Subject: Foldable camera quadcopter for our online shop

Hello,

We sell outdoor gadgets online and want our own foldable GPS camera quadcopter for hikers and first-time pilots. We plan 60,000 a year. Most returns of such products are for transit damage, loose arms and broken propellers.

Take-off mass should be 225 g, because our buyers need to stay under the 250 g rule. Folded, it must fit a case pocket of 180 x 115 x 105 mm. Ready to fly, its rotors must stay within a 420 mm square landing pad. It should hover for 24 minutes on about 40 W, in dry weather from 0 to 40 °C. It carries nothing but its own camera.

The battery is 7.4 V, at most 20 Wh for our freight approval, and must pass UN 38.3. Buyers change it without tools and charge it by USB-C.

The camera records 1080p to a microSD card and looks anywhere from straight ahead to straight down, with a picture free of rotor shake. The aircraft holds its position over the ground, notices obstacles all round, and shows at dusk which way it faces.

Folding needs no tools. The arms must stay put in flight and still be firm after 1,000 folds. The boxed product must survive a 1 m drop. A buyer must be able to replace a broken propeller with a small screwdriver.

The maker is a toy and consumer electronics plant. It moulds, machines, stamps, prints, paints and assembles circuit boards, and has suppliers for castings, composites, rubber, springs, motors, cells and fasteners.

Regards,
Product manager

**Design reasoning**

## What 225 g and 24 minutes ask for

Hover thrust is 0.225 × 9.81 / 4 = 0.55 N a rotor. For control I want at least twice that. I also take 5 g for a hard landing on one leg, and 100 g for the boxed drop. Both are assumptions to be tested.

Power in hover falls as the rotor grows. With 160 mm rotors the ideal power is 0.55^1.5 / √(2 × 1.2 × 0.0201) = 1.9 W each, which leaves room in 40 W for blade, motor and electronic losses. Motors 175 mm apart lengthwise and 205 mm across put the rotor tips within 335 x 365 mm.

## Getting 160 mm rotors into the case

| Choice | Alternative | Why the alternative loses |
|---|---|---|
| Two folding blades a rotor | One-piece 160 mm propeller, parked lengthwise | Folded motors lie 49 mm from the middle: 2 × (49 + 80) = 258 mm, against 180 |
| 160 mm rotors | One-piece propellers that fit the case, about 81 mm | Ideal power goes with 1/diameter, so it doubles |
| Front arms fold above rear arms | All four at one height | The arms would lie side by side, at least 17 mm more on each flank: about 137 mm wide, against 115 |
| One range sensor on a turning head | Fixed sensors all round | At a usual 25° field, fifteen are needed: 9 g, against 3.8 g for one sensor, its motor and slip ring |
| 16.3 Wh pack | The full 20 Wh | Cells grow from 74 to about 91 g |

All four arms turn 119° about vertical pivots. The undersides of the front arms are at 39.3 mm above the floor and those of the rear arms at 16.5 mm. The rear hubs top out at 38.9 mm and their blades' front edges at 39.1 mm, which pass 0.2 mm beneath the front arms. The front legs sweep through the place of the spread rear arms, so the rear pair folds first. Front legs and two rear feet on the body carry the aircraft on the ground.

The front rotors overhang the body, so the roof is dished to stay about 5 mm below their tips.

## Rotors

A 1504 brushless motor of 2100 KV gives 9.55 / 2100 = 4.5 mN m an ampere: 9 mN m at 2 A and 18 at 4 A. I estimate hover at 6,200 rpm and full power at 10,000 rpm. Thrust and torque go with speed squared, so full thrust is 0.55 × 2.6 = 1.4 N and hover torque is 18 / 2.6 = 7 mN m. At the 258 g estimated below it is 8, close under the rated 9, so the motors' heat in a full hover has to be measured. Two shielded 1.5 x 4 x 2 mm ball bearings carry each shaft.

At 10,000 rpm a 0.78 g blade, with its centre of mass 40 mm out, pulls 0.00078 × 0.040 × 1047² = 34 N. Its 2.6 mm hub pin bends at 34 × 1.0 / 1.73 = 20 MPa. Even doubled by the sharp root, that stays under the roughly 100 MPa of moist glass-filled nylon. The blades are plain nylon, to give when they hit something.

## Arms that stay open

Each hollow knuckle turns on an acetal bush between two lugs. One long screw ties the lugs together. At full thrust the hinge takes 1.4 × 88 = 123 N mm, about 10 N across the 12.8 mm bush flange. A 5 g landing on one front leg is far harder: 13 N × 100 mm = 1300 N mm, about 100 N there, which is still to be tested.

A 2.5 mm ball under a 6 N spring sits on a 35° ramp, 4.8 mm from the pivot: 6 × tan 35° × 4.8 = 20 N mm before friction. The ramp runs on past both stops, so the ball presses the arm against the stop and takes up the play. The motor's reaction reaches 18 N mm. Against the ball that would leave a tenth in hand, too little in flight, so each rotor turns the way its arm folds, and the reaction presses the arm open. The motors don't brake, so it doesn't reverse.

This lays the trailing edges of the folded front blades beside the roof. Straight along the arms they would just touch it, so the rotors are parked 4° further round, which leaves about 1 mm.

## Camera, tilt and rotor shake

A third of the mass is already in the cells, so the camera gets one driven axis. A 1.7 g servo inside the housing tilts it through 90°. Even if the whole 13 g camera assembly hung at the lens, 12 mm out, it would need 1.5 mN m; the servo is rated at 7.

Four soft silicone dampers carry the yoke. At 0.15 N/mm each, 13 g bounces at √(600 / 0.013) / 2π = 34 Hz, against 103 Hz in hover. But the camera's modes run up to 66 Hz, and that one would pass 1 / ((103 / 66)² - 1) = 70% of the shake. The dampers must be softened or rearranged before release. Two tongues on the hanger lie 2 mm above the nose floor and stop the camera before a jolt draws the dampers out.

## Seeing all round

A 10 mm geared stepper turns the sensor head once a second. Starting the head takes well under 0.1 mN m, so slip-ring drag decides the load; the motor gives 3 mN m. The slip ring lets the head turn endlessly, and a magnet over a Hall switch gives zero. The far tips of the front blades lie 22 mm below the sensor and 192 mm away, or 6.5° down, and a level 25° field would reach 12.5° down. A wedge on the head's floor therefore tips the sensor 8° up, so that it sees from 4.5° below level to 20.5° above. A second camera looks down through the belly, and the GPS antenna lies under the roof.

## Battery, boards and wires

Two 2200 mAh cells deliver 22 A at 10 C. Four motors at their peak and the electronics take about 17 A, and the fuse is 20 A. The welded pack slides in from the tail on ramped rails. A sprung thumb latch with 1.6 mm of travel holds it. Ribs stop the cells short of the pack board in a crash.

The main board lies on the deck above the pack, and the video board over the vented belly. Three motor wires and two lamp wires run through each arm and round its pivot; loops in the body give the 13 mm that folding takes. The camera leads pass through the hollow yoke and hanger, with a loop for tilt. White and light blue lenses in front and red ones behind show the heading.

## Making 60,000

One aircraft has 53 injection-moulded pieces, about 3.2 million a year. That calls for moulds, with draft and thin, even walls.

| Pieces | Material | Process and what it asks |
|---|---|---|
| Body shells, deck, belly panel | ABS | Injection moulded, most walls 0.9 to 1.0 mm; side slides for the rear hinges |
| Arms, covers, legs | ABS | Injection moulded; arms cored from below, legs from above |
| Camera halves, yoke, hanger, damper plate | ABS | Injection moulded; slides for cross holes |
| Scanner housing, power button, battery case | ABS | Injection moulded; case welded ultrasonically |
| Lenses, scanner window | PC | Injection moulded, flanged behind |
| Pivot bushes, tilt pins, latch | Acetal | Injection moulded; bush staked in its arm |
| Hubs | PA6-GF30 | Injection moulded |
| Blades | PA6 | Injection moulded, two hands |
| Dampers | Silicone | Compression moulded |
| Springs | Spring and stainless steel | Coiled |
| Pads, cell insulator | Foam, card (fish paper) | Die cut |
| Circuit boards | FR4 | Etched and reflowed |

Motors, servo, stepper, slip ring, cells, cameras, sensors, connectors, balls and screws are bought.

## Assembly and repair

1. Each arm is built complete with motor, blades, ball and spring. Its bush is staked last and shuts ball and spring in.
2. The belly panel goes into the lower body with the video board, then the camera on its dampers.
3. The rear arms slide in sideways and take their pivot screws; the front arms drop onto their lugs.
4. The deck and main board follow, and the arms, servo and video board are plugged in.
5. The top shell is plugged in beside the body, then closes it with eight screws and the two front pivot screws. The pack slides in last.

Two M1.6 screws release a hub and both its blades. To change an arm, the top shell comes off, because the arm's plugs are inside.

## Check against the brief

| Target | Verdict |
|---|---|
| 225 g, under 250 g | **Missed**: estimated 258 g without wires. Cells and motors alone are 107 g, and the large walls are near the thinnest that fill |
| 24 min at 40 W | **Missed** at that mass. 16.3 Wh / 40 W is 24 min with no reserve; at 258 g, power rises to 40 × 1.15^1.5 = 49 W, about 20 min |
| Folded 180 x 115 x 105 mm, without tools | Size met: about 164 x 102 x 91; the front arms must still be raised to clear tipped rear blades |
| Rotors within 420 mm square | Met: 335 x 365 |
| 7.4 V, at most 20 Wh, no tools, USB-C | Met in layout: 16.3 Wh; the charging circuit is still to be chosen |
| UN 38.3 | To be tested |
| 1080p, microSD, ahead to straight down | Met in layout; the video processor is still to be chosen |
| No rotor shake | To be tested, once changed dampers bring the 66 Hz mode down |
| Holds position | To be tested |
| Obstacles all round | To be tested: the head turns all round and looks over the blades, which costs the view more than 4.5° below level. Each bearing is seen once a second, so at 3 m/s the aircraft moves 3 m between looks. The controller must still be programmed to limit speed so that the aircraft can stop within the sensor's range, as measured in daylight, even after a second unseen |
| Heading shown at dusk | To be tested |
| Arms stay put, 1,000 folds | To be tested |
| 1 m boxed drop | To be tested |
| Blade change by screwdriver | Met: two M1.6 cross-head screws a hub |
| 0 to 40 °C, dry | To be tested |
| 60,000 a year | Processes suit it; not costed |

Mass is the main fault. Leaving out the 7 g scanner would still not bring the aircraft under 250 g. At least 258 - 225 = 33 g, and the wires' mass, must come out of the body, arms and boards, which would also bring back the 24 min, still with no reserve. The walls can hardly get thinner, so pieces must shrink or go; which, and what stiffness it costs, has to be worked out piece by piece. If that falls short, would you accept smaller cells and a shorter flight? Under 2000 mAh they need a higher rating than 10 C behind the 20 A fuse. The 0.2 mm between the rear blades' front edges and the front arms is also tight and depends on straight arms. With 0.2 mm of play in the hub, the 6.6 mm eye lets a blade tip up 35 × 0.2 / 6.6 = 1.1 mm where it goes under them, and twice that at its tip, so the front arms must sit higher.

The model that follows doesn't have the lighter pieces, changed dampers or higher front arms yet. We can't release it until it has them, the mass is down and tests show that the aircraft sees obstacles in time to stop.

design.py (build123d, millimetres) builds the pieces and their assembly, and ends with product, the parts list, where each made piece names the folder of its shop programs. Its other words: bodies: what moves as one, the first standing still; joins: how the copies of a body hold; joints: a tree, each at 0 in the pose drawn; stops: copies that meet at the end of a range; followers: pushed along until they touch; springs: their two ends; cables: drawn only; order: each copy with the way it comes from, and how far; show: about six seconds of the product at work; yearly: how many are made in a year; spec: the ratings, loads, sizes and flows of such a product; drives: what moves each axis; tools: tool points with their payload; balances: it walks, flies, swims or balances. Part 1 of 3:

FILE: design.py
"""X forward, y left, z up; the origin lies on the floor, midway between the motors."""
import math
from functools import cache

from build123d import *


# ---- Mouldings and screws
WALL, STIFF = 0.9, 1.1  # walls of the body, and of the arms and other pieces that carry load
THIN, SHELL = 0.9, 1.2  # walls of covers and the battery's lid, and of small shells and lenses
ROOF_WALL, POD_WALL, TRAY_WALL = 1.0, 1.0, 1.0  # walls of the top shell and deck, of the arms' pods and knuckles, and of the battery's tray
DRAFT = 0.7  # degrees
SLOPE = math.tan(math.radians(DRAFT))
PLAY = 0.1  # between mouldings that nest
BIG = dict(d=1.7, pilot=1.35, clear=1.9, well=3.5, boss=3.7)  # shell screw and its holes
SMALL = dict(d=1.4, pilot=1.1, clear=1.6, well=3.0, boss=3.1)  # arm and board screw and its holes
M16_CLEAR, M16_WELL = 1.8, 3.4

# ---- Layout
MOTOR_X, MOTOR_Y, ROTOR_R = 87.5, 102.5, 80
PIVOT_X, PIVOT_Y = 38, 30
ARM_ANGLE, FOLD = 60, 119
FRONT_Z, REAR_Z = 39.3, 16.5  # undersides of the arms
BELLY, NOSE_FLOOR, SEAM, EAVE = 10, 40, 47, 55.5
CROWN = 65
TILT_X, TILT_Z = 85, 24.5
SCAN_X = 26.7

# ---- Body: half plans are corners (x, y, radius) from tail to nose
HULL = [(-65.6, 0, 47), (-56.6, 25, 6), (23.5, 25, 9), (26.5, 33.5, 2), (81.5, 26.2, 12), (91.5, 0, 30)]
ROOF = [  # height, share of the wall taken sideways and downward, half plan
    (SEAM, 1, 0, HULL),
    (51.3, 1, 0.1, HULL[:4] + [(81.4, 26.1, 12), (91, 0, 30)]),
    (EAVE, 1, 0.55, HULL[:4] + [(78.5, 25, 12), (86.5, 0, 30)]),
    (61, 0.7, 0.85, [(-59, 0, 36), (-52, 19, 6), (20, 19, 9), (28, 24, 4), (62, 15.5, 10), (69, 0, 20)]),  # kept clear of the front blades
    (CROWN, 0.3, 1, [(-50, 0, 20), (-46, 12, 5), (10, 12, 12), (22, 14, 12), (45, 11.5, 7), (49, 0, 12)]),
]
DISH_Z, DISH_R, DISH_ANGLE, DISH_BLEND = 54.3, 82, 40, 5  # the roof is dished round each front rotor's axis, to stay 5 from the blades' tips
KEEL = [  # height, tail corner x, tail bulge, half width at the tail, corner radius, shoulder x, half width of the keel, front x
    (BELLY, -45.5, 0.5, 20.7, 1.6, -24.5, 18, 42.5),
    (11, -48.3, 0.5, 21.6, 1.6, -24, 19, 42.9),
    (12.3, -50, 0.5, 22.8, 1.7, -23.4, 20.3, 43.5),
    (14.5, -51.4, 0.5, 24.6, 2, -22.3, 20.45, 44.4),
    (18.9, -52.6, 0.9, 24.66, 3, -20.2, 20.7, 46.2),
    (28.5, -56.4, 8.9, 24.78, 5.8, -15.8, 21.3, 50.1),
    (35, -56.48, 8.9, 24.86, 5.8, -12.7, 21.7, 52.8),
    (38.3, -56.52, 8.9, 24.9, 5.8, -9.3, 21.9, 54.1),
]
KEEL_TOP = (-4.5, 22, 54.8)  # shoulder x, half width and front x where the keel meets the nose floor
FRONT_LUG = [(25.2, 29, 0), (29, 39.8, 3), (52, 37.5, 5), (53.5, 29, 0)]
REAR_LUG = [(-49.4, 24.2, 0), (-47, 37.6, 1), (-29.8, 37.6, 1.5), (-26.6, 24.2, 0)]
FRONT_PAD = [(25.4, 22.1), (45, 22.1), (53.8, 25.6), (53.8, 29.2), (25.4, 29.2)]  # carries the lug into the keel and the screw bosses
FRONT_POCKET = [(22, 30.3), (30, 27.5), (51.3, 27.5), (51.3, 42), (22, 42)]
REAR_WINDOW = (-45.5, -29)
LUG_T, LUG_TIP = 3.1, 38
LUG_RIBS = [(-48.3, 22), (-28, 18.5)]  # brace the wall behind each rear hinge
NOSE_WINDOW = [(52, 16.5), (66, 16.5, 1), (70, 13, 1)]
NOSE_SLOT = (75, 77, 12.5)
CARD_SLOT = (11.8, 26.8, 19.2, 14.7)  # from x, to x, depth y, top z; takes a microSD card
SCOOP_X, SCOOP_R = -57, 11.3
FOOT_Y, FOOT_BASE, FOOT_SOLE = 14.2, (-42.6, -24, 2.6), (-39.3, -30.8, 1.6)  # from x, to x, half width
FIN_BASE, FIN_SOLE = (38.2, 41, 9), (38.8, 40.4, 5.3)
SEAM_SCREWS = [(23.3, 24.1), (56, 26.7)]
NOSE_PEG = (81.2, 12.2)  # the wells over the camera, where no driver reaches, take pegs of the top shell
DECK_SCREWS = [(-48.8, 20.4), (39, 16.7)]
LOCATORS = (-22, -2, 12)  # ribs that centre the top shell
EYE_ANGLE, EYE_DEPTH = 65, (48.5, 64)  # the way the nose lens faces, and between which distances it lies
EYE = [(44.5, SEAM), (47, 43.2, 4), (66.8, 43.2, 1.5), (67.6, SEAM), (64, 52.2, 6), (45.8, 52, 3)]  # along the nose, height
NOSE_LAMP = (71, 19.5)

# ---- Belly panel
PANEL = (-16, 36.3, 16.3)  # from x, to x, half width
RIB_PITCH, RIB_W, RIB_COUNT = 3.6, 1.3, 8
VENT_PITCH, VENT_L, VENT_W, VENT_X = 7.2, 4.6, 1.3, -12.5
FLOW_X, FLOW_D = -11.4, 7
DRAIN, DRAIN_D = (-13.2, 14.6), 2.6  # the round holes in the rear corners
STRIP_X, STRIP_Y, STRIP_L, STRIP_W, STRIP_LOBES = 11.5, 13.8, 24.6, 4.8, 6
PANEL_SCREWS = [(-18.6, 8.5), (38.6, 7.2)]
PANEL_TOP, PANEL_BOSS = BELLY + WALL + THIN, 14.2

# ---- Battery, deck and boards
PACK_HALF, PACK_FRONT, PACK_Z, PACK_TOP = 17.2, 31.5, 19.1, 43
PACK_LIP, PACK_SEAM, HOOD_X = 28.5, 29.5, -53
BAY_HALF = PACK_HALF + 0.3
RAMP = (1.2, 0.7)  # length and height of the lead-ins on the pack's nose and on the rails
RAILS, PANEL_RAILS = (-45, -23, 10.5), [(-16, -6.2, 12.6), (27.8, 32, 8.6)]  # from x, to x, y; they carry the pack past its centre of mass, and then its nose
MOUTH = (4.8, 3)  # length and rise of the deck's flared rear edge
PARTITION = (-45.5, -29.3, 22)  # from x, to x, down to z: keeps the rear arms' wires out of the bay
DIRECTOR = (0.4, 0.3)  # width and height of the ridge by which the case is welded
CASE_RIBS, CASE_TONGUE = (-38, -12, 14), 1.8  # the ribs centre the cells, and tongues on them centre the lid
LEDGE = (1.2, 11)  # height and half width of the ledge by which the pack is drawn
CELL, CELL_X = (67, 30, 10.2), -9.7
CELL_END, PACK_FLOOR = CELL_X + CELL[0] / 2, PACK_Z + TRAY_WALL
TAB, TAB_Y, TAB_Z, TAB_SLOT = (4, 0.2), 10.5, 2, (5, 1)  # the cells' tabs lie near their outer faces, and pass through slots of the pack board
PAD, INSULATOR = (50, 24, 2.2), (30, 15.4, 0.5)
THERMISTOR = (19.5, 5)
LATCH_X, LATCH_TRAVEL, CATCH_X, HOOK_Y, HOOK_PLAY = -50, 1.6, -51.5, (12, 14.4), 0.3
LATCH_PAD = [(-52.9, 14.4, 0.5), (-47.6, 14.4, 0.5), (-47.6, 8, 2), (-45.8, 0, 14)]
LATCH_FLANGE, LATCH_FLANGE_T = [(-52.9, 15.4, 0.5), (-46.8, 15.4, 0.5), (-46.8, 8, 2), (-45, 0, 14)], 1.1
LATCH_BUTTON, LATCH_PROUD = [(-52.7, 5.2, 1), (-48.6, 5.2, 1.5), (-46.6, 0, 8)], 1.2  # with its ribs it stands out by the latch's travel
LATCH_SPRING = dict(wire=0.35, outer=2.8, active_coils=12, free_length=17, fitted_length=12)
CONTACT = (12, 5, 2.5)  # width, height, and the blades' distance from the middle
BULKHEAD, PLUG_EAR = 1.5, (2, 1.5)  # the deck's front wall; thickness and reach of the ears by which the plug sits in its grooves
DECK_Z, DECK_REAR = 43.3, -52.3
DECK_TOP, DECK_FRONT = DECK_Z + ROOF_WALL, PACK_FRONT + 0.1
MAIN_BOARD, MAIN_AT, MAIN_HOLES = (72, 35, 0.8), (-8, 0, 46.6), [(x, y) for x in (-33, 33) for y in (-13, 13)]
VIDEO_BOARD, VIDEO_AT, VIDEO_HOLES = (33, 36, 0.8), (11, 0, 14.8), [(-13.5, -7.2), (-13.5, 7.2), (13.5, 7.2)]
GPS_BOARD, GPS_AT, GPS_HOLES = (38, 25, 0.8), (-25, 0, 56), [(x, y) for x in (-16, 16) for y in (-9.5, 9.5)]
PACK_BOARD, PACK_BOARD_AT = (31.6, 21.6, 1.0), (25.9, 0, 30.9)
TAB_ROWS = [PACK_FLOOR + CELL[2] - PACK_BOARD_AT[2] + side * (CELL[2] - TAB_Z + (TAB_SLOT[1] - TAB[1]) / 2) for side in (-1, 1)]  # each tab lies against a side of its slot
THERMISTOR_HOLES = [(THERMISTOR[1] + side * 0.75, 9.6) for side in (-1, 1)]
LAMP_BOARD, LAMP_PAD = (16, 5, 0.8), (6.6, 1.1)
BOARD_R = 1
VOLTS, MOTOR_AMPS, MOTOR_PEAK, MOTOR_KV, MOTOR_RPM = 7.4, 2, 4, 2100, 10000  # the blades take the peak current at that speed
ARM_PLUG_X, ARM_LAMP_X, ARM_LAMP_Y = (12, -24), (2, -35.3), 14.6  # front and rear, on both edges of the main board
SOCKETS = dict(battery=(24.5, 0), stepper=(18.9, 0), ring=(11.9, 0), index=(5.3, 0), video=(-4.9, -14.1), servo=(-12.8, -14.1), gps=(-39.5, 0), lamps=(-6, 14.1))
ANTENNA_HOLE, GPS_SOCKET_X = (-37.7, 8.3), -32
BAROMETER, BAROMETER_FOAM = (-3, -7.8), (6, 6, 3)
VIDEO_SOCKETS = dict(main=(24, -12.6), front=(24, -1.9), flow=(-2, 0), antenna=(-2.5, 13.5))
PATCH_X, BUTTON_X, BUTTON_D, BUTTON_TRAVEL, BUTTON_FLOAT = -29, -12, 8, 0.3, 0.4
SWITCH_H, SWITCH_STEM = 3.4, 1.6

# ---- Arm: x runs outward to the motor's axis, y toward the side it folds to, z up from its underside
_c, _s = math.cos(math.radians(ARM_ANGLE)), math.sin(math.radians(ARM_ANGLE))
KNUCKLE = Vector((PIVOT_X - MOTOR_X) * _c + (PIVOT_Y - MOTOR_Y) * _s, (MOTOR_X - PIVOT_X) * _s + (PIVOT_Y - MOTOR_Y) * _c)
ARM_HALF, ARM_H, ROOT_LOW, ROOT_HIGH, DIP_H = 5.4, 13.5, 3.3, 11.3, 10.3
ARM_PLAN = [(-77, -ARM_HALF, 6), (-5, -ARM_HALF), (-5, ARM_HALF), (-74, ARM_HALF), (-84, 12.1), (-90.5, 6), (-90, -0.1)]
ARM_ROOM = [(-76.3, -3.5, 4), (-66, -3.5), (-61, STIFF - ARM_HALF), (-6, STIFF - ARM_HALF), (-6, ARM_HALF - STIFF), (-61, ARM_HALF - STIFF), (-66, 3.5), (-74.6, 3.5), (-84.2, 9.9), (-88, 5.5), (-88.5, 1.5)]  # thick walls at the shallow root
STEP_X, STEP_RUN, STEP_SKEW, DIP_X = -64.5, 4, 1 / math.tan(math.radians(ARM_ANGLE)), -17
KNUCKLE_R, POD_R, POD_H, POD_DROP, MOTOR_WELL_R = 7.7, 12, 13.2, 0.7, 9.6
MOTOR_SEAT, MOTOR_DECK = 8, 1.2
PLUG_WAY = (-5.2, 6.5)  # edge and half width of the opening in the motor's deck that passes its plug
STEP_NOTCH = (-69.2, -67.2, 0.6)  # from x, to x, half width
MOTOR_SCREWS = [(6 * math.cos(math.radians(a)), 6 * math.sin(math.radians(a))) for a in (0, 120, 240)]
ARM_SCREWS = [(-20, -1.7, 0, 2.4), (-43.5, 1.3, 0, 2.4), (-72.5, 0, ROOT_LOW, 4.7)]  # x, y, underside, screw seat
LENS_X, LENS_L, LENS_H = -42, 20, 4.8
LAMP_Y, LAMP_RIB = -1.2, 11  # the rib that carries the lamp board ends short of its solder tails
LEG_TOP = [(10.2, 5.8, 0.5), (15, 5.5, 1), (17, 3.3, 1.5)]
LEG_KNEE = [(10.25, 5.4, 0.5), (14.9, 5.2, 1), (16.9, 3.2, 1.5)]
LEG_TIP = [(10.6, 2.8, 0.5), (13.4, 2.6, 0.6), (14.7, 1.5, 0.8)]
LEG_SPIGOT = [(14.4, 4.3, 0.4), (15.8, 2.8, 0.5)]
LEG_SCREWS, LEG_SEAT, HOOD_H = [(6, -5.9), (6, 5.9)], 1.2, 4.7

# ---- Fold hinge
LUG_GAP, LUG_LEAD = 0.1, (1.4, 0.8)  # the fork's faces are flat, with a lead-in of that length and height
BUSH_Z, BUSH_D, BUSH_T, JOURNAL_D = ROOT_LOW - LUG_GAP, 12.8, 1.7, 4.4
FLARE = 0.5  # the journal is staked out into a countersink of the knuckle, and keeps ball and spring in the arm
TONGUE_W, TONGUE_IN, TONGUE_R, TONGUE_H = 4, 4.7, 10, 3
TONGUE_HEAD = (5.4, 8)  # width, and from which radius: outside the knuckle the tongue is wider, and backs the walls of its slot
KEY_W, KEY_H, KEY_END = 2, 0.6, 2
KEY_STEP = (1.1, 5.6)  # height, and from which radius: the key stands higher under the tongue
PIVOT_SCREW, PIVOT_GRIP = 13, 4.4  # the screw passes through the bush into the upper lug, and ties both lugs together
BALL_D, DETENT_R = 2.5, 4.8
RACE_R, RACE_DEPTH = 1.32, 0.12  # the race hugs the ball, which presses it with about 100 MPa
DETENT_RISE, DETENT_RAMP, DETENT_BEYOND = 0.5, 35, 4  # the ramps run on so many degrees past the stops, so that the ball presses the arm against them
STOP_ANGLES = (270 - ARM_ANGLE, 270 - ARM_ANGLE - FOLD)  # of the bush's tongue in the arm, spread and folded
DETENT_ANGLE = 90 - FOLD / 2 - ARM_ANGLE
BALL_AT = KNUCKLE + Vector(DETENT_R, 0).rotate(Axis.Z, DETENT_ANGLE) + Vector(0, 0, BUSH_Z + BUSH_T - RACE_DEPTH - DETENT_RISE + BALL_D / 2)
DETENT_SPRING = dict(wire=0.4, outer=2.4, active_coils=4.5, free_length=4.75, fitted_length=3.9)

# ---- Rotor
BELL_D, MOTOR_H, SHAFT_D = 18, 11, 1.5
PIN_R, PIN_D, EYE_D, EYE_T, HUB_SCREW_R = 6.2, 2.6, 6.6, 1.8, 4.3
HUB_GAP, HUB_T = EYE_T + 2 * PLAY, 1.4
GATE_ROOM = 0.6  # round each eye, for the stub of the blade's gate
CONE = 1  # degrees that the blades rise, as they do under thrust
BLADE_SWING, BLADE_FOLD = 103.3, 92  # to the hub's bosses, and for stowing
BLADE = [  # from the pin: distance, leading edge, trailing edge, pitch, thickness, edge land
    (2, 2.2, -2.2, 0, 1.6, 1.2), (5.5, 2.4, -2.4, 0, 1.55, 1.1), (9.5, 3, -3.5, 4, 1.4, 0.9), (15, 4.7, -6.4, 16, 1.15, 0.7), (23, 6, -8.8, 18, 1, 0.6),
    (35, 6, -9, 14.5, 0.9, 0.6), (50, 5, -7.4, 11, 0.85, 0.6), (63, 3.5, -5.4, 9, 0.8, 0.6), (70, 1.9, -4.1, 8, 0.8, 0.6), (ROTOR_R - PIN_R, -0.4, -2.8, 8, 0.8, 0.65),
]

# ---- Camera, about the tilt axis
CAMERA_PLAN = [(-10, 14.2, 0), (4, 14.2, 3), (12, 10.3, 2)]
CAMERA_R, CAMERA_TOP, CAMERA_FRONT, CAMERA_LENS_D = 8.4, 11.5, 12, 7
CAMERA_VENTS = (5, 7.4)
CAMERA_SCREWS = [(7, -7.6), (7, 7.6)]
SERVO = (3.1, -2, 10.5, 10.3)  # half thickness, from y, to y, top
SPLINE_D, SPLINE_FLAT, SPLINE_Y = 2.4, 0.8, (11.9, 14.3)
MODULE_HALF, MODULE_X = 4.25, (4.5, 9)  # the 8.5 mm camera module
TILT_CAP_D = 8.5
TILT_PIN_D, TILT_PIN_FLAT, TILT_JOURNAL, TILT_PRESS = 6, 2.4, 4.4, 0.1
RIBBON_W = 7.2  # room for the camera's 6.5 mm ribbon
CHEEK_IN, CHEEK_OUT, CHEEK_HALF, CHEEK_EDGE = 14.6, 19, 7.6, 0.7
BRIDGE = (-14.5, -9)  # rear and front of the yoke's cross bar
BARREL_R, BARREL_REAR, HANGER_REAR = 10.3, -28, -35.5
ROD_Y, ROD_D = 12.2, 4.6
BARREL_KEY = 1.2  # a rib in the barrel clocks the hanger
SHELF_LOW, SHELF_TOP = 18.3, 19.7  # the hanger's shelf over the tilt axis
SHELF_STOP = (NOSE_SLOT[0], 6.5)  # tip x and inner y of its two tongues, which lie 2 over the nose floor and stop the camera before a damper can pull out
DAMPERS = [(x, y) for x in (44.5, 65) for y in (-10, 10)]
# In 30 Shore A silicone each damper gives 0.15 N/mm along and 0.04 across: the camera's modes lie from 7 to 66 Hz, under the rotors' 100 Hz in hover
DAMPER_D, DAMPER_WALL, DAMPER_BELL, DAMPER_STALK, DAMPER_NECK, DAMPER_TAIL = 5.4, 0.5, 2, 1.4, 2.4, 3
DAMPER_PLATE_Z, DAMPER_PLATE_T, SHELF_RIM = 50, 1.2, 1.2
DAMPER_SCREWS = [(60, -20.3), (60, 20.3), (72.6, 0)]

# ---- Obstacle scanner, from the crown up
NECK_D, NECK_H = 18, 12
HEAD_HALF, HEAD_LOW, HEAD_HIGH, HEAD_FLOOR = 10.5, 12.5, 22.3, 13.7
HEAD_SEAT, HEAD_CAP = HEAD_FLOOR + 1, 26
HEAD_EDGE = 0.5  # chamfer of the rim and of the window
SCAN_WINDOW = (10, 4.4, 17)  # width, height, middle
SCAN_TILT, SENSOR_REAR = 8, -3.5  # degrees that the range sensor looks up, over the front blades; it is tipped about its rear edge
STEPPER_D, STEPPER_H, STEPPER_SHAFT = 10, 9.5, 2
SCAN_SCREW_Y, SCAN_WIRE_X = 6.6, -6.3
SCAN_PLUG_WAY = (-7.1, -4, -2.7, 2.7, 0.8)  # the slot in base and crown that passes the scanner's plugs
RING_D, RING_BORE, RING_SPLIT = 11, 4.3, 12.1  # the slip ring between motor and head
INDEX_R, INDEX_MAGNET = 6.6, (2, 1)  # the head finds its zero by a magnet over a Hall switch


# ---------------------------------------------------------------- Sketch and feature helpers
def both(half):
    """A whole plan from its left half."""
    return [(c[0], -c[1], *c[2:]) for c in half] + [c for c in reversed(half) if c[1]]


def rect(x0, x1, y0, y1, r=0):
    return [(x0, y0, r), (x1, y0, r), (x1, y1, r), (x0, y1, r)]


def polar(r, angle):
    return Vector(r, 0).rotate(Axis.Z, angle)


def outline(corners, z=0, inset=0):
    """A closed wire at height z through corners (x, y, radius), moved inward by inset."""
    points = [Vector(c[0], c[1], z) for c in corners]
    hand = math.copysign(1, sum(a.cross(b).Z for a, b in zip(points, points[1:] + points[:1])))
    bends = []
    for before, here, after, corner in zip(points[-1:] + points, points, points[1:] + points[:1], corners):
        come, go = (here - before).normalized(), (after - here).normalized()
        half_turn = hand * math.atan2(come.cross(go).Z, come.dot(go)) / 2
        inward = Vector(0, 0, hand).cross(come + go).normalized()
        tip = here + inward * (inset / math.cos(half_turn))
        if len(corner) > 2 and corner[2]:
            r = math.copysign(max(corner[2] - math.copysign(1, half_turn) * inset, 0.2), half_turn)
            reach = r * math.tan(half_turn)
            bends.append((tip - come * reach, tip + inward * (r / math.cos(half_turn) - r), tip + go * reach))
        else:
            bends.append((tip,))
    edges = []
    for bend, following in zip(bends, bends[1:] + bends[:1]):
        if len(bend) == 3:
            edges.append(Edge.make_three_point_arc(*bend))
        edges.append(Edge.make_line(bend[-1], following[0]))
    return Wire(edges)


def stack(*wires):
    """A ruled loft through outlines."""
    return Solid.make_loft(list(wires), ruled=True)


def slab(corners, z0, z1, inset=0):
    """An outline extruded straight from z0 to z1."""
    return Solid.extrude(Face(outline(corners, z0, inset)), (0, 0, z1 - z0))


def drafted(corners, z0, z1, inset=0):
    """An outline extruded from z0 with draft, so that it narrows toward z1."""
    return stack(outline(corners, z0, inset), outline(corners, z1, inset + SLOPE * abs(z1 - z0)))


def across(profile, y0, y1, inset=0, skew=0):
    """A side profile (x, z, radius) extruded from y0 to y1; skew leans it in plan."""
    face = Pos(skew * y0, y0) * (Plane.XZ * Face(outline(profile, 0, inset)))
    return Solid.extrude(face, (skew * (y1 - y0), y1 - y0, 0))


def block(x0, x1, y0, y1, z0, z1):
    return slab(rect(x0, x1, y0, y1), z0, z1)


def pin(x, y, d, z0, z1):
    return Solid.make_cylinder(d / 2, abs(z1 - z0), Plane((x, y, min(z0, z1))))


def post(x, y, d, tip, root):
    """A drafted round boss or core pin, d across at its tip."""
    return Solid.make_cone(d / 2, d / 2 + SLOPE * abs(root - tip), abs(root - tip), Plane((x, y, tip), z_dir=(0, 0, root - tip)))


def pilot(x, y, screw, floor, mouth):
    """The tapered hole in which a screw forms its thread."""
    return post(x, y, screw["pilot"] - SLOPE * abs(mouth - floor), floor, mouth)


def rod(start, way, d, length):
    return Solid.make_cylinder(d / 2, length, Plane(start, z_dir=way))


def turned(section):
    """A section (radius, z, corner radius) revolved about z."""
    return Solid.revolve(Plane.XZ * Face(outline(section)), 360, Axis.Z)


def pair(*solids):
    """Features of the left side together with their twins on the right."""
    return [s for solid in solids for s in (solid, solid.mirror(Plane.XZ))]


def twins(places):
    return [(x, side * y) for x, y in places for side in (-1, 1)]


def band(corners, z0, z1, outer, inner):
    """A wall along an outline, between two insets."""
    return slab(corners, z0, z1, outer) - slab(corners, z0 - 1, z1 + 1, inner)


def flatted(d, flat, z0, z1):
    """A round shank with one flat, on its +x side."""
    return pin(0, 0, d, z0, z1) - block(flat, d, -d, d, z0 - 1, z1 + 1)


# ---------------------------------------------------------------- Body
def keel_skin(wall=0.0):
    """The lower body's two outer solids, keel and nose deck, or the rooms a wall inside them."""
    def plan(tail, bulge, half, r, shoulder, keel, front):
        return both([(tail - bulge, 0, 16 * half / bulge), (tail, half, r), (shoulder, half), (shoulder + 5, keel), (front, keel, 1.6)])

    shoulder, keel, front = KEEL_TOP
    rise = SLOPE * (SEAM - NOSE_FLOOR - wall)
    wires = [outline(plan(*row[1:]), row[0] + wall * (1, 0.75, 0.45)[min(k, 2)], wall * (0.3, 0.75, 1)[min(k, 2)]) for k, row in enumerate(KEEL)]
    wires.append(outline(both(HULL[:2] + [(shoulder, HULL[1][1]), (shoulder + 5, keel), (front, keel, 1.6)]), NOSE_FLOOR + wall, wall + rise))
    return [stack(*wires), drafted(both(HULL), SEAM + bool(wall), NOSE_FLOOR + wall, wall - SLOPE * bool(wall))]


def roof_skin(wall=0.0, start=None, rows=ROOF):
    """The top shell's outer solid, or the room a wall inside it; start carries it on below the seam."""
    wires = [outline(both(plan), z - wall * down, wall * sideways + 2 * SLOPE * (min(z, EAVE) - SEAM)) for z, sideways, down, plan in rows]
    if start:
        wires.insert(0, outline(both(HULL), start, wall + SLOPE * (SEAM - start)))
    return stack(*wires)


def roof_dishes(wall=0.0):
    """The rooms that the roof leaves under the front blades, or those a wall deeper."""
    slope = math.radians(DISH_ANGLE)
    r, floor = DISH_R + wall * math.tan(slope / 2), DISH_Z - wall
    return pair(Pos(MOTOR_X, MOTOR_Y) * turned([(0, floor), (r, floor, DISH_BLEND + wall), (r + (CROWN - floor) / math.tan(slope), CROWN), (0, CROWN)]))


def roof_room(wall):
    return stack(outline(both(HULL), SEAM - 1, wall - SLOPE), *[outline(both(plan), z - wall * down, wall * sideways + 2 * SLOPE * (min(z, EAVE) - SEAM)) for z, sideways, down, plan in ROOF[1:]]) - roof_dishes(wall)


def eye_window():
    """The outline of the left nose lens, drawn out along the way it faces."""
    return Rot(0, 0, EYE_ANGLE - 90) * across(EYE, *EYE_DEPTH)


def front_opening():
    return stack(outline(rect(40, 44.2, -17.8, 17.8), 11.6), outline(rect(50, 56.7, -19.7, 19.7), NOSE_FLOOR + 2))


def tail_opening():
    return drafted(rect(-70, -50.6, -BAY_HALF, BAY_HALF), SEAM + 1, PACK_Z - 0.2, -SLOPE * (SEAM + 1 - PACK_Z))


def rear_window():
    return block(*REAR_WINDOW, 23, 26, REAR_Z + BUSH_Z, REAR_Z + ROOT_HIGH + LUG_GAP)


def card_slot():
    x0, x1, y, top = CARD_SLOT
    return drafted(rect(x0, x1, -23, -y - 0.06), BELLY - 1, top, -0.1)


def body_wells(grow=0.0):
    """The screw wells and the thumb scoop, all open to the underside."""
    wells = [post(x, y, BIG["well"] + 2 * grow, SEAM - THIN + grow, NOSE_FLOOR - 0.5) for x, y in twins([*SEAM_SCREWS, NOSE_PEG])]
    wells += [post(x, y, BIG["well"] - 0.2 + 2 * grow, DECK_Z - THIN + grow, BELLY - 1) for x, y in twins(DECK_SCREWS)]
    wells += [pin(x, y, BIG["well"] + 2 * grow, z - 2.2 - THIN, z + BUSH_Z - THIN + grow) for x, z in ((PIVOT_X, FRONT_Z), (-PIVOT_X, REAR_Z)) for y in (-PIVOT_Y, PIVOT_Y)]
    return wells + [post(SCOOP_X, 0, 2 * (SCOOP_R + grow), PACK_Z - grow, BELLY - 1)]


def foot(wall=0.0):
    (x0, x1, half), (s0, s1, sole) = FOOT_BASE, FOOT_SOLE
    at = lambda a, b, w: rect(a, b, FOOT_Y - w, FOOT_Y + w, 1.2)
    if wall:
        return stack(outline(at(s0, s1, sole + 0.1), 2, wall), outline(at(x0, x1, half), BELLY + 1.5, wall))
    return stack(outline(at(s0 + 1, s1 - 0.6, sole - 0.3), 0), outline(at(s0 - 0.3, s1 + 0.5, sole), 1), outline(at(x0, x1, half), BELLY + 0.3))


def bush_key(x, seat):
    """The rib on a hinge lug that takes the stop's force from the bush's tongue; its round nose finds the bush's slot and sets it over the screw hole."""
    high, start = KEY_STEP
    plan = lambda end, r: rect(x - KEY_W / 2, x + KEY_W / 2, PIVOT_Y - TONGUE_R, PIVOT_Y - end, r)
    return slab(plan(KEY_END, 0.9), seat - 0.5, seat + KEY_H) + slab(plan(start, 0.3), seat - 0.5, seat + high)


def rails(x0, x1, y, root):
    """A pair of ribs under the battery, ramped toward the tail."""
    run, rise = RAMP
    return pair(drafted(rect(x0, x1, y - 0.6, y + 0.6), root, PACK_Z) - across([(x0 - run, PACK_Z - 2 * rise), (x0 + 2 * run, PACK_Z + rise), (x0 - run, PACK_Z + rise)], y - 1, y + 1))


def rear_pivot_pilots():
    roof = REAR_Z + ROOT_HIGH + LUG_GAP
    return pair(pin(-PIVOT_X, PIVOT_Y, BIG["pilot"], roof, roof + PIVOT_GRIP))


@cache
def make_lower_body():
    front_seat, rear_seat, rear_roof = FRONT_Z + BUSH_Z, REAR_Z + BUSH_Z, REAR_Z + ROOT_HIGH + LUG_GAP
    with BuildPart() as inside:  # bosses and ribs, trimmed to the middle of the wall
        add([post(x, y, BIG["well"] + 2 * THIN, SEAM, NOSE_FLOOR) for x, y in twins([*SEAM_SCREWS, NOSE_PEG])])
        add([post(x, y, BIG["well"] + 1.6, DECK_Z, BELLY) for x, y in twins(DECK_SCREWS)])
        add(pair(drafted(rect(PIVOT_X - 1.8, PIVOT_X + 1.8, DECK_SCREWS[1][1] + 0.8, 23.5), BELLY, front_seat)))  # webs from the front wells to the wall, under the keys
        add([post(x, y, SMALL["boss"] + 0.2, PANEL_BOSS, BELLY) for x, y in twins(PANEL_SCREWS)])
        add(post(SCOOP_X, 0, 2 * (SCOOP_R + WALL), PACK_Z - 0.2, BELLY))
        add(rails(*RAILS, BELLY))
        add(pair(block(-54, CATCH_X, HOOK_Y[0] - 0.4, HOOK_Y[1] + 0.4, 15, PACK_Z - 0.2)))  # catches for the battery latch
        add(pair(drafted(rect(-PIVOT_X - 1.6, -PIVOT_X + 1.6, PIVOT_Y - TONGUE_R - 0.3, 26), BELLY, rear_seat)))
        add(pair(*[drafted(rect(x - 0.9, x + 0.9, y, 26), BELLY, DECK_Z - 1) for x, y in LUG_RIBS]))
        add(pair(block(NOSE_LAMP[0] - 6, NOSE_LAMP[0] + 6, NOSE_LAMP[1] - THIN, NOSE_LAMP[1], NOSE_FLOOR, NOSE_FLOOR + WALL + 2.9)))
        add(Solid.fuse(*keel_skin(WALL / 2)), mode=Mode.INTERSECT)
    with BuildPart() as body:
        add(keel_skin())
        add(pair(foot()))
        add(stack(outline(rect(*FIN_SOLE[:2], -FIN_SOLE[2], FIN_SOLE[2], 0.5), 0.6), outline(rect(*FIN_BASE[:2], -FIN_BASE[2], FIN_BASE[2], 0.5), BELLY + 0.3)))
        for room in keel_skin(WALL):
            add(room, mode=Mode.SUBTRACT)
        add(front_opening(), mode=Mode.SUBTRACT)
        add(inside.part)
        add([post(x, y, BIG["boss"], DAMPER_PLATE_Z, NOSE_FLOOR + WALL / 2) for x, y in DAMPER_SCREWS])
        add(pair(foot(WALL)), mode=Mode.SUBTRACT)
        # Hinge lugs
        add(pair(slab(FRONT_POCKET, front_seat, SEAM + 1)), mode=Mode.SUBTRACT)
        add(pair(slab(FRONT_LUG, NOSE_FLOOR, front_seat), slab(FRONT_PAD, NOSE_FLOOR + 0.5, front_seat)))
        add(pair(rear_window()), mode=Mode.SUBTRACT)
        lower = [(23.9, REAR_Z - 1.4), (25.6, REAR_Z), (34.5, REAR_Z + 0.1), (LUG_TIP, REAR_Z + 0.9), (LUG_TIP, rear_seat - LUG_LEAD[1]), (LUG_TIP - LUG_LEAD[0], rear_seat), (23.9, rear_seat)]
        upper = [(23.9, rear_roof), (LUG_TIP - LUG_LEAD[0], rear_roof), (LUG_TIP, rear_roof + LUG_LEAD[1]), (LUG_TIP, rear_roof + LUG_T - 0.5), (23.9, rear_roof + LUG_T)]
        add(pair(*[(Rot(0, 0, 90) * across(plate, 20, 55)) & drafted(REAR_LUG, 32, 14, -0.15) for plate in (lower, upper)]))
        add(pair(slab([(-PIVOT_X - 2.1, 24.4), (-PIVOT_X + 2.1, 24.4), (-PIVOT_X + 2, PIVOT_Y + 2, 1.8), (-PIVOT_X - 2, PIVOT_Y + 2, 1.8)], rear_roof + 1, rear_roof + PIVOT_GRIP)))
        add(pair(bush_key(PIVOT_X, front_seat), bush_key(-PIVOT_X, rear_seat)))
        # Openings
        add([tail_opening(), card_slot(), *pair(eye_window())], mode=Mode.SUBTRACT)
        add(slab(both(NOSE_WINDOW), NOSE_FLOOR - 1, NOSE_FLOOR + 2), mode=Mode.SUBTRACT)
        add(slab(rect(*NOSE_SLOT[:2], -NOSE_SLOT[2], NOSE_SLOT[2], 0.6), NOSE_FLOOR - 1, NOSE_FLOOR + 2), mode=Mode.SUBTRACT)
        add(slab(rect(*PANEL[:2], -PANEL[2], PANEL[2], 2), BELLY - 1, BELLY + WALL + 0.01), mode=Mode.SUBTRACT)
        # Screw holes
        add(body_wells(), mode=Mode.SUBTRACT)
        add([pin(x, y, BIG["clear"], 41, SEAM + 1) for x, y in twins([*SEAM_SCREWS, NOSE_PEG, *DECK_SCREWS])], mode=Mode.SUBTRACT)
        add(pair(pin(PIVOT_X, PIVOT_Y, BIG["clear"], NOSE_FLOOR, front_seat + 1), pin(-PIVOT_X, PIVOT_Y, BIG["clear"], REAR_Z, rear_seat + 1)), mode=Mode.SUBTRACT)
        add(rear_pivot_pilots(), mode=Mode.SUBTRACT)
        add([pin(x, y, SMALL["pilot"], BELLY + 0.7, PANEL_BOSS) for x, y in twins(PANEL_SCREWS)], mode=Mode.SUBTRACT)
        add([pilot(x, y, BIG, DAMPER_PLATE_Z - 6, DAMPER_PLATE_Z) for x, y in DAMPER_SCREWS], mode=Mode.SUBTRACT)
    return body.part


def top_pocket():
    return slab(FRONT_POCKET, SEAM - 1, FRONT_Z + ROOT_HIGH + LUG_GAP)


def lug_hollows():
    z = FRONT_Z + ROOT_HIGH + LUG_GAP
    return [slab(plan, z - 1, z + LUG_T - ROOF_WALL) for plan in ([(28.9, 34.4), (30.5, 38.5), (37.4, 37.8), (37.4, 33.3)], [(44, 32.4), (44, 37.1), (48, 36.7), (51, 34.5), (51.5, 31.4)])]


@cache
def make_top_shell():
    lug = FRONT_Z + ROOT_HIGH + LUG_GAP
    gps = [(GPS_AT[0] + x, y) for x, y in GPS_HOLES]
    gps_top = GPS_AT[2] + GPS_BOARD[2]
    with BuildPart() as inside:
        add([post(x, y, BIG["boss"], SEAM, CROWN) for x, y in twins(SEAM_SCREWS)])
        add([post(x, y, BIG["clear"] + 0.7, SEAM, CROWN) for x, y in twins([NOSE_PEG])])
        add([post(x, y, BIG["boss"], DECK_TOP, CROWN) for x, y in twins(DECK_SCREWS)])
        add([post(x, y, SMALL["boss"], gps_top, CROWN) for x, y in gps])
        add(pair(drafted(rect(PIVOT_X - 0.8, PIVOT_X + 0.8, DECK_SCREWS[1][1], 33), CROWN, lug), post(PIVOT_X, PIVOT_Y, JOURNAL_D, lug, CROWN)))  # bear on the knuckle and its bush
        add(pair(*[drafted(rect(x - 0.8, x + 0.8, 22.2, 24.6), CROWN, SEAM) for x in LOCATORS]))
        add(roof_skin(ROOF_WALL / 2, DECK_TOP - 1) - roof_dishes(ROOF_WALL / 2), mode=Mode.INTERSECT)
    with BuildPart() as shell:
        add(roof_skin())
        add(roof_dishes(), mode=Mode.SUBTRACT)
        add(pair(slab(FRONT_LUG, lug, lug + LUG_T)))
        add(roof_room(ROOF_WALL), mode=Mode.SUBTRACT)
        add(inside.part)
        add(pair(*[block(x - 0.55, x + 0.55, 22.5, HULL[1][1] - WALL - PLAY, SEAM - 1.3, SEAM + 0.5) for x in LOCATORS]))
        add(pair(Pos(*NOSE_PEG, SEAM) * turned([(0, -2.5), (0.5, -2.5), (BIG["d"] / 2 - 0.02, -1.7), (BIG["d"] / 2, 0), (0, 0)])))
        add(pair(top_pocket(), eye_window()), mode=Mode.SUBTRACT)
        add(pair(*lug_hollows()), mode=Mode.SUBTRACT)
        add([pilot(x, y, BIG, SEAM + 5.7, SEAM) for x, y in twins(SEAM_SCREWS)], mode=Mode.SUBTRACT)
        add([pilot(x, y, BIG, DECK_TOP + 8, DECK_TOP) for x, y in twins(DECK_SCREWS)], mode=Mode.SUBTRACT)
        add(pair(pilot(PIVOT_X, PIVOT_Y, BIG, lug + PIVOT_GRIP, lug)), mode=Mode.SUBTRACT)
        add([pilot(x, y, SMALL, gps_top + 5.5, gps_top) for x, y in gps], mode=Mode.SUBTRACT)
        crown_holes = [(BUTTON_X, 0, BUTTON_D + 0.3), (SCAN_X, 0, 4.2), *[(SCAN_X, y, SMALL["clear"]) for y in (-SCAN_SCREW_Y, SCAN_SCREW_Y)]]
        add([pin(x, y, d, CROWN - 2, CROWN + 1) for x, y, d in crown_holes], mode=Mode.SUBTRACT)
        add(Pos(SCAN_X, 0) * slab(rect(*SCAN_PLUG_WAY), CROWN - 2, CROWN + 1, -0.3), mode=Mode.SUBTRACT)
    return shell.part


def nose_skin(wall):
    """The nose, turned so that the left lens faces +y."""
    return Rot(0, 0, 90 - EYE_ANGLE) * roof_skin(wall, BELLY, ROOF[:3])


@cache
def make_nose_lens(left=True):
    with BuildPart() as lens:
        add(nose_skin(0) & across(EYE, *EYE_DEPTH, PLAY))
        add(nose_skin(ROOF_WALL + 0.03) & across(EYE, *EYE_DEPTH, -0.8))  # flange behind the shells
        add(nose_skin(ROOF_WALL + 0.03 + SHELL), mode=Mode.SUBTRACT)
        if not left:
            mirror(about=Plane.XZ, mode=Mode.REPLACE)
    return lens.part


def panel_cups(grow=0.0):
    return [post(x, y, SMALL["boss"] + 0.5 + 2 * grow, PANEL_BOSS + grow, BELLY) for x, y in twins(PANEL_SCREWS)]


@cache
def make_belly_panel():
    x0, x1, half = PANEL
    under = BELLY + WALL
    video = [(VIDEO_AT[0] + x, y) for x, y in VIDEO_HOLES]
    with BuildPart() as panel:
        add(slab(rect(x0 - 1.2, x1 + 0.9, -half - 1.2, half + 1.2, 2), under, PANEL_TOP))
        add(pair(pin(*DECK_SCREWS[1], 6.6, BELLY, PANEL_TOP + 1)), mode=Mode.SUBTRACT)
        with BuildSketch(Plane.XY.offset(BELLY)):
            with Locations(((x0 + x1) / 2, 0)):
                with GridLocations(0, RIB_PITCH, 1, RIB_COUNT):
                    Rectangle(x1 - x0 - 2 * PLAY, RIB_W)
            with Locations((FLOW_X, 0)):
                Circle(FLOW_D / 2 + 0.95)
        extrude(amount=WALL + 0.5)
        add([post(x, y, SMALL["boss"] + 2.5, PANEL_BOSS + THIN, under + 0.3) for x, y in twins(PANEL_SCREWS)])
        add([post(x, y, SMALL["boss"], VIDEO_AT[2], PANEL_TOP) for x, y in video])
        for rail in PANEL_RAILS:
            add(rails(*rail, under + 0.5))
        add(slab(rect(FLOW_X - 5.1, FLOW_X + 5.1, -5.1, 5.1, 0.5), PANEL_TOP, PANEL_TOP + 2) - slab(rect(FLOW_X - 4.1, FLOW_X + 4.1, -4.1, 4.1), PANEL_TOP, PANEL_TOP + 3))
        vents = [(VENT_X + i * VENT_PITCH, j * RIB_PITCH) for i in range(7) for j in range(-4, 5)]
        vents = [(x, y) for x, y in vents if not (x < -2 and abs(y) < 8) and not (abs(y) > 9 and -4 < x < 27) and all(math.dist((x, y), v) > 4 for v in video) and math.dist((x, abs(y)), DRAIN) > 2]
        with BuildSketch(Plane.XY.offset(BELLY - 1)):
            with Locations(*vents):
                SlotOverall(VENT_L, VENT_W)
            with Locations((FLOW_X, 0)):
                Circle(FLOW_D / 2)
            with Locations(*twins([DRAIN])):
                Circle(DRAIN_D / 2)
            with Locations(*twins([(STRIP_X, STRIP_Y)])):
                Rectangle(STRIP_L + 2 * PLAY, STRIP_W + 2 * PLAY)
        extrude(amount=PANEL_TOP - BELLY + 1, mode=Mode.SUBTRACT)
        add(panel_cups(), mode=Mode.SUBTRACT)
        add([pin(x, y, SMALL["clear"], PANEL_BOSS, PANEL_BOSS + 2) for x, y in twins(PANEL_SCREWS)], mode=Mode.SUBTRACT)
        add([pin(x, y, SMALL["pilot"], under, VIDEO_AT[2]) for x, y in video], mode=Mode.SUBTRACT)
    return panel.part


@cache
def make_belly_lens():
    """z = 0 is the top of the belly panel."""
    lobe, depth = STRIP_L / STRIP_LOBES, PANEL_TOP - BELLY
    with BuildPart() as lens:
        add(block(-STRIP_L / 2, STRIP_L / 2, -STRIP_W / 2, STRIP_W / 2, -depth - 0.3, 0))
        add(block(-STRIP_L / 2 - 1.3, STRIP_L / 2 + 1.3, -STRIP_W / 2, STRIP_W / 2, 0, SHELL))
        for k in range(STRIP_LOBES):
            plan = rect((k - STRIP_LOBES / 2) * lobe, (k + 1 - STRIP_LOBES / 2) * lobe, -STRIP_W / 2, STRIP_W / 2, 1)
            add(stack(outline(plan, -depth - 0.3, 0.1), outline(plan, -depth - 1.1, 0.3), outline(plan, -depth - 1.6, 0.75)))
        add(drafted(rect(-STRIP_L / 2, STRIP_L / 2, -STRIP_W / 2, STRIP_W / 2, 1.7), SHELL, -depth + 0.7, SHELL), mode=Mode.SUBTRACT)
    return lens.part


def deck_mouth(wall=0.0):
    """The room under the deck's flared rear edge, or that with a wall round it."""
    run, rise = MOUTH
    return across([(DECK_REAR, DECK_Z), (DECK_REAR + run + wall / 4, DECK_Z), *[(DECK_REAR + run + wall / 4, DECK_Z + wall)] * bool(wall), (DECK_REAR, DECK_Z + rise + 1.2 * wall)], -BAY_HALF - wall, BAY_HALF + wall)


@cache
def make_deck():
    """The roof and front wall of the battery tunnel."""
    half, front, foot = BAY_HALF + 1.2, DECK_FRONT + BULKHEAD, PACK_SEAM - 3
    shoulder, ear = front + PLUG_EAR[0] - SLOPE * (DECK_Z - PACK_SEAM - CONTACT[1] / 2), CONTACT[0] / 2 + PLUG_EAR[1]
    (tail_x, tail_y), (nose_x, nose_y) = DECK_SCREWS
    standoffs = [(MAIN_AT[0] + x, y) for x, y in MAIN_HOLES]
    plan = both([(DECK_REAR, tail_y + 2.7, 2), (tail_x + 3, tail_y + 2.7, 1.5), (tail_x + 5.5, half + 0.4, 1), (nose_x + 2.8, half + 0.6, 2), (nose_x + 2.8, nose_y - 3, 2), (front + 0.2, nose_y - 3, 1)])
    with BuildPart() as deck:
        add([slab(plan, DECK_Z, DECK_TOP), deck_mouth(ROOF_WALL)])
        add(deck_mouth(), mode=Mode.SUBTRACT)
        add(pair(drafted(rect(PARTITION[1] - 1, DECK_FRONT + 0.7, BAY_HALF + 0.02, half - 0.15), DECK_Z, 40.5), drafted(rect(*PARTITION[:2], BAY_HALF, half + 0.25), DECK_Z, PARTITION[2])))
        add(drafted(rect(DECK_FRONT, front, -half + 0.2, half - 0.2), DECK_Z, foot))
        # Grooves for the plug's ears: the shoulders ahead of them take the pack's push
        add(pair(drafted(rect(front - 0.5, shoulder + 1.3, ear, ear + 1.4), DECK_TOP, foot), drafted(rect(shoulder, shoulder + 1.4, CONTACT[0] / 2 - 0.5, ear + 1.3), DECK_TOP, foot)))
        gusset = across([(DECK_FRONT - 14, DECK_Z), (DECK_FRONT - 14, 41), (DECK_FRONT, PACK_SEAM - 1), (front, PACK_SEAM - 1), (front, DECK_Z)], 0, 25)
        add(pair(gusset & drafted(rect(0, front, BAY_HALF - 0.05, half + 0.1), DECK_Z, foot)))  # brace the front wall against the contacts' push
        add([pin(x, y, SMALL["boss"] + 0.4, DECK_TOP, MAIN_AT[2]) for x, y in standoffs])
        add([slab(rect(x, x + 28, -15.5, 15.5, 3), DECK_Z - 1, DECK_TOP + 1) for x in (-38, -6)], mode=Mode.SUBTRACT)
        add(drafted(rect(DECK_FRONT - 1, front + 0.5, -CONTACT[0] / 2, CONTACT[0] / 2), PACK_SEAM - 6, PACK_SEAM + CONTACT[1] / 2, -0.15), mode=Mode.SUBTRACT)
        add([pin(x, y, BIG["clear"], DECK_Z, DECK_TOP) for x, y in twins(DECK_SCREWS)], mode=Mode.SUBTRACT)
        add([pin(x, y, SMALL["pilot"], DECK_Z, MAIN_AT[2]) for x, y in standoffs], mode=Mode.SUBTRACT)
    return deck.part


@cache
def make_power_button():
    """z = 0 is the crown. It rests on the switch with its flange clear of the shell, so that no tolerance can hold the switch down."""
    stem, flange = GPS_AT[2] + GPS_BOARD[2] + SWITCH_H + SWITCH_STEM - CROWN, -ROOF_WALL - BUTTON_FLOAT
    with BuildPart() as button:
        add(turned([(0, stem), (1.3, stem), (1.3, -0.5), (BUTTON_D / 2 - 1, -0.5), (BUTTON_D / 2 - 1, flange - 1), (BUTTON_D / 2 + 1, flange - 1), (BUTTON_D / 2 + 1, flange), (BUTTON_D / 2, flange), (BUTTON_D / 2, 0.6, 0.5), (0, 0.6)]))
    return button.part


# ---------------------------------------------------------------- Battery
def pack_plan(centre, corner, half=PACK_HALF):
    return both([(centre, 0, 38), (corner, half, 1.3), (PACK_FRONT, half, 1.5)])


PACK_TAIL = pack_plan(-64.4, -59.3)


def nose_leads(wall=0.0):
    """The chamfers along the lower and upper edges of the pack's nose, or those a wall inside them."""
    run, rise = RAMP
    x = PACK_FRONT - 0.15 - run - wall / 4
    return [across([(x - run, z - way * rise), (x + 3 * run, z - way * rise), (x + 3 * run, z + 3 * way * rise)], -20, 20) for z, way in ((PACK_Z + wall, 1), (PACK_TOP - wall, -1))]


def tray_plan(share):
    """The tray's outline at a share of the height from its floor to its lip."""
    return pack_plan(-58.8 - 3.6 * share, -53.6 - 3.3 * share)


def tray_skin(wall=0.0):
    top = PACK_SEAM + 1 if wall else PACK_LIP
    lean = (top - PACK_Z - wall) / (PACK_LIP - PACK_Z)
    low = wall / (PACK_LIP - PACK_Z)
    return stack(outline(tray_plan(low), PACK_Z + wall, wall + 0.15), outline(tray_plan(low + lean), top, wall + 0.15 * (1 - lean))) - nose_leads(wall)[0]


def lid_skin(wall=0.0):
    step = across([(HOOD_X - wall, PACK_TOP - wall), (40, PACK_TOP - wall), (40, 50), (HOOD_X - wall - 0.3, 50)], -20, 20)
    return drafted(PACK_TAIL, PACK_SEAM - bool(wall), SEAM - 0.2 - wall, wall - SLOPE * bool(wall)) - step - nose_leads(wall)[1]


def pack_ports():
    """The mouths of the power socket and of the USB-C charging socket (8.94 x 3.26), both on the seam."""
    usb = PACK_BOARD_AT[0] + PACK_BOARD[2]
    sides = [(usb - 0.15, PACK_SEAM), (usb - 0.05, PACK_SEAM - 4.7, 0.3), (usb + 3.45, PACK_SEAM - 4.7, 0.3), (usb + 3.55, PACK_SEAM), (usb + 3.45, PACK_SEAM + 4.7, 0.3), (usb - 0.05, PACK_SEAM + 4.7, 0.3)]
    return [block(PACK_FRONT - 2, PACK_FRONT + 1, -CONTACT[0] / 2 - PLAY, CONTACT[0] / 2 + PLAY, PACK_SEAM - CONTACT[1] / 2 - PLAY, PACK_SEAM + CONTACT[1] / 2 + PLAY), across(sides, PACK_HALF - 2, PACK_HALF + 1)]


def board_grooves(root, edge):
    """Ribs that hold the pack board by an edge; the rear ones also stop the cells short of it in a crash."""
    x, t = PACK_BOARD_AT[0], PACK_BOARD[2]
    stop = drafted(rect(CELL_END + INSULATOR[2], x - 0.05, 13.6, PACK_HALF - 0.5), root, root + 4 * (edge - root))
    return pair(stop, block(x + t + 0.05, x + t + 1.05, 13.8, PACK_HALF - 0.5, root, edge))


def energy_director():
    """A ridge along the tray's rim, which melts into the middle of the lid's."""
    width, height = DIRECTOR
    outer, inner = (stack(outline(PACK_TAIL, PACK_SEAM, (THIN + side * width) / 2), outline(PACK_TAIL, PACK_SEAM + height, THIN / 2 + side * 0.02)) for side in (-1, 1))
    return outer - inner


def case_tongue(plan):
    """A tapered tongue that stands on the tray's rim, inside the lid's wall."""
    return stack(outline(plan, PACK_SEAM), outline(plan, PACK_SEAM + CASE_TONGUE / 2, 0.02), outline(plan, PACK_SEAM + CASE_TONGUE, 0.2))


LATCH_TOP = PACK_Z + 11
SLEEVE_END = PACK_FLOOR + LATCH_FLANGE_T + LATCH_TRAVEL
SPRING_SEAT = PACK_Z + 0.3

@cache
def make_battery_tray():
    (high, half), tail = LEDGE, outline(PACK_TAIL, inset=THIN + PLAY).bounding_box().min.X
    collar = band(both(LATCH_FLANGE), PACK_Z + 0.5, SLEEVE_END - PLAY, -PLAY - SHELL, -PLAY) - pair(block(-60, LATCH_X - 1, 9, PACK_HALF, PACK_Z, PACK_SEAM))
    with BuildPart() as tray:
        add([tray_skin(), slab(PACK_TAIL, PACK_LIP, PACK_SEAM)])
        add(stack(outline(tray_plan(0.8), PACK_LIP - 1.6, 0.1), outline(tray_plan(1.25), PACK_LIP, 0.1)) & block(-70, -55, -PACK_HALF + 1.5, PACK_HALF - 1.5, PACK_Z, PACK_SEAM))  # blend under the lip
        add((stack(outline(tray_plan(0), PACK_Z, 0.15), outline(tray_plan(0), PACK_Z - high, 0.45)) - slab(tray_plan(0), PACK_Z - 2, PACK_Z + 1, 1.4)) & block(-70, -54, -half, half, 0, PACK_SEAM))  # ledge
        add(tray_skin(TRAY_WALL), mode=Mode.SUBTRACT)
        add([energy_director(), case_tongue(rect(tail, tail + 1.3, -1.5, 1.5))])
        add(board_grooves(PACK_Z + 0.5, PACK_FLOOR + 1.5))
        add(collar & tray_skin(THIN / 2))  # guides the latch on all four sides over its whole travel
        for x in CASE_RIBS:
            add(pair(drafted(rect(x - 0.8, x + 0.8, CELL[1] / 2 - 0.01, PACK_HALF - 0.4), PACK_Z + 0.5, PACK_SEAM), case_tongue(rect(x - 0.65, x + 0.65, CELL[1] / 2 + 0.12, PACK_HALF - THIN - 0.03))))
        add([slab(both(LATCH_PAD), PACK_Z - 0.01, PACK_FLOOR + 0.01, -0.15), *pack_ports()], mode=Mode.SUBTRACT)
    return tray.part


@cache
def make_battery_lid():
    roof = PACK_TOP - THIN
    with BuildPart() as lid:
        add(lid_skin())
        add(lid_skin(THIN), mode=Mode.SUBTRACT)
        add(board_grooves(roof + 0.5, roof - 1.5))
        add(post(LATCH_X, 0, 6.8, SLEEVE_END, roof + 0.5))  # guides and stops the latch
        add(post(LATCH_X, 0, 4.9, roof - 0.2, SLEEVE_END - 1), mode=Mode.SUBTRACT)
        add(post(LATCH_X, 0, 2.5, SPRING_SEAT + LATCH_SPRING["fitted_length"], roof))
        add(pack_ports(), mode=Mode.SUBTRACT)
    return lid.part


@cache
def make_battery_latch():
    face, button = CATCH_X + HOOK_PLAY, PACK_Z - LATCH_PROUD
    hook = [(face, PACK_Z + 0.2), (face, PACK_Z - 1.4), (face + 0.8, PACK_Z - 1.4), (face + 3.4, PACK_Z + 0.2)]
    with BuildPart() as latch:
        add(stack(outline(both(LATCH_PAD), PACK_Z, 0.25), outline(both(LATCH_PAD), PACK_Z + 0.4), outline(both(LATCH_PAD), PACK_FLOOR)))
        add(slab(both(LATCH_FLANGE), PACK_FLOOR, PACK_FLOOR + LATCH_FLANGE_T))
        add(pair(across(hook, HOOK_Y[0], HOOK_Y[1] - 0.3)))
        add(stack(outline(both(LATCH_BUTTON), PACK_Z + 0.4), outline(both(LATCH_BUTTON), button, 0.2)))
        add([slab(rect(x - 0.45, x + 0.45, -half, half, 0.4), PACK_Z - LATCH_TRAVEL, button) for x, half in ((-51.9, 4.3), (-50, 4.3), (-48.1, 2.2))])  # thumb ribs
        add(post(LATCH_X, 0, 4.8, LATCH_TOP, PACK_FLOOR))
        add(post(LATCH_X, 0, LATCH_SPRING["outer"] + 0.1, SPRING_SEAT, LATCH_TOP), mode=Mode.SUBTRACT)
    return latch.part


def make_sheet(size, r):
    with BuildPart() as sheet:
        with BuildSketch():
            RectangleRounded(*size[:2], r)
        extrude(amount=size[2])
    return sheet.part


def make_cell_pad():
    return make_sheet(PAD, 2)


def make_cell_insulator():
    """Fish paper between the cells' ends and the pack board."""
    return make_sheet(INSULATOR, 1)


def make_barometer_foam():
    """Dark open-cell foam, glued by its edge over the barometer, keeps the rotors' wash and light off it."""
    return make_sheet(BAROMETER_FOAM, 1)


def make_spring(sizes):
    with BuildPart() as spring:
        with BuildSketch():
            Circle(sizes["outer"] / 2)
            Circle(sizes["outer"] / 2 - sizes["wire"], mode=Mode.SUBTRACT)
        extrude(amount=sizes["fitted_length"])
    return spring.part


def make_latch_spring():
    return make_spring(LATCH_SPRING)


def make_detent_spring():
    return make_spring(DETENT_SPRING)


# ---------------------------------------------------------------- Arms
def under_root(lift=0.0):
    """All that lies below the arm's stepped underside, or below a face that much higher."""
    shift = lift * 0.35
    return across([(-130, -30), (50, -30), (50, lift), (STEP_X + shift, lift), (STEP_X - STEP_RUN + shift, ROOT_LOW + lift), (-130, ROOT_LOW + lift)], -40, 40, skew=STEP_SKEW)


def channel(wall=0.0):
    """The arm's beam, or the room inside it under a roof of that thickness."""
    if wall:
        beam = drafted(ARM_ROOM, -1, ARM_H - wall, wall - STIFF - SLOPE)
    else:
        beam = stack(outline(ARM_PLAN, 0), outline(ARM_PLAN, ARM_H - 0.6, SLOPE * ARM_H), outline(ARM_PLAN, ARM_H, 0.7))
    over_root = across([(-110, ROOT_HIGH - wall), (STEP_X - 2.5 + wall / 4, ROOT_HIGH - wall), (STEP_X + 5.5 + wall / 4, 15.7 - wall), (-110, 15.7)], -20, 20, skew=STEP_SKEW)
    dip = across([(DIP_X - 2 - wall / 2, 15.6 - wall), (DIP_X + 3 - wall / 2, DIP_H - wall), (0, DIP_H - wall), (0, 16)], -8, 8)
    return beam - over_root - dip


def leg_hood(wall=0.0):
    plan = both([(7, LEG_TOP[0][1] + 0.1), *LEG_TOP[1:]])
    if wall:
        return drafted(plan, -1, HOOD_H - 1.2 * wall, wall)
    return stack(outline(plan, 0), outline(plan, HOOD_H - 0.8, 0.05), outline(plan, HOOD_H, 0.6))


def on_knuckle(r, angle, aside=0):
    return tuple(KNUCKLE + polar(r, angle) + polar(aside, angle + 90))[:2]


def knuckle(wall=0.0):
    return post(KNUCKLE.X, KNUCKLE.Y, 2 * (KNUCKLE_R - wall - 0.1), ROOT_HIGH - 1.2 * wall, ROOT_LOW - 0.01 - wall)


def motor_well(grow=0.0):
    return turned([(0, MOTOR_SEAT - grow), (MOTOR_WELL_R - 0.15 + grow, MOTOR_SEAT - grow), (MOTOR_WELL_R + 0.05 + grow, POD_H + 1), (0, POD_H + 1)])


def arm_notches():
    """Openings in the arm's walls, all open downward: the lens, the stop notch, the wires' way out of the knuckle and into the motor."""
    at, (first, last) = on_knuckle, STOP_ANGLES
    stop = [at(5.6, first, TONGUE_W / 2), at(9, first, TONGUE_W / 2), at(10, 170), at(10, 130), at(9, last, -TONGUE_W / 2), at(5.6, last, -TONGUE_W / 2), at(5.6, 125), at(5.6, 175)]
    return [
        drafted(rect(LENS_X - LENS_L / 2, LENS_X + LENS_L / 2, -ARM_HALF - 1, -ARM_HALF + 1.6), -1, LENS_H, -0.12),
        slab(stop, 1, BUSH_Z + TONGUE_H + 0.2),
        drafted([at(5.8, 130), at(9, 130), at(9.3, 157), at(9, 184), at(5.8, 184)], 1, ROOT_HIGH - STIFF - 0.1),
        drafted(rect(-11.6, -8.3, -2, 2), 5, DIP_H - STIFF - 0.05),
    ]


def countersink():
    r, low = JOURNAL_D / 2 + PLAY, ROOT_HIGH - FLARE - 0.15
    return Pos(KNUCKLE) * turned([(0, low), (r, low), (r + 1, low + 1), (0, low + 1)])
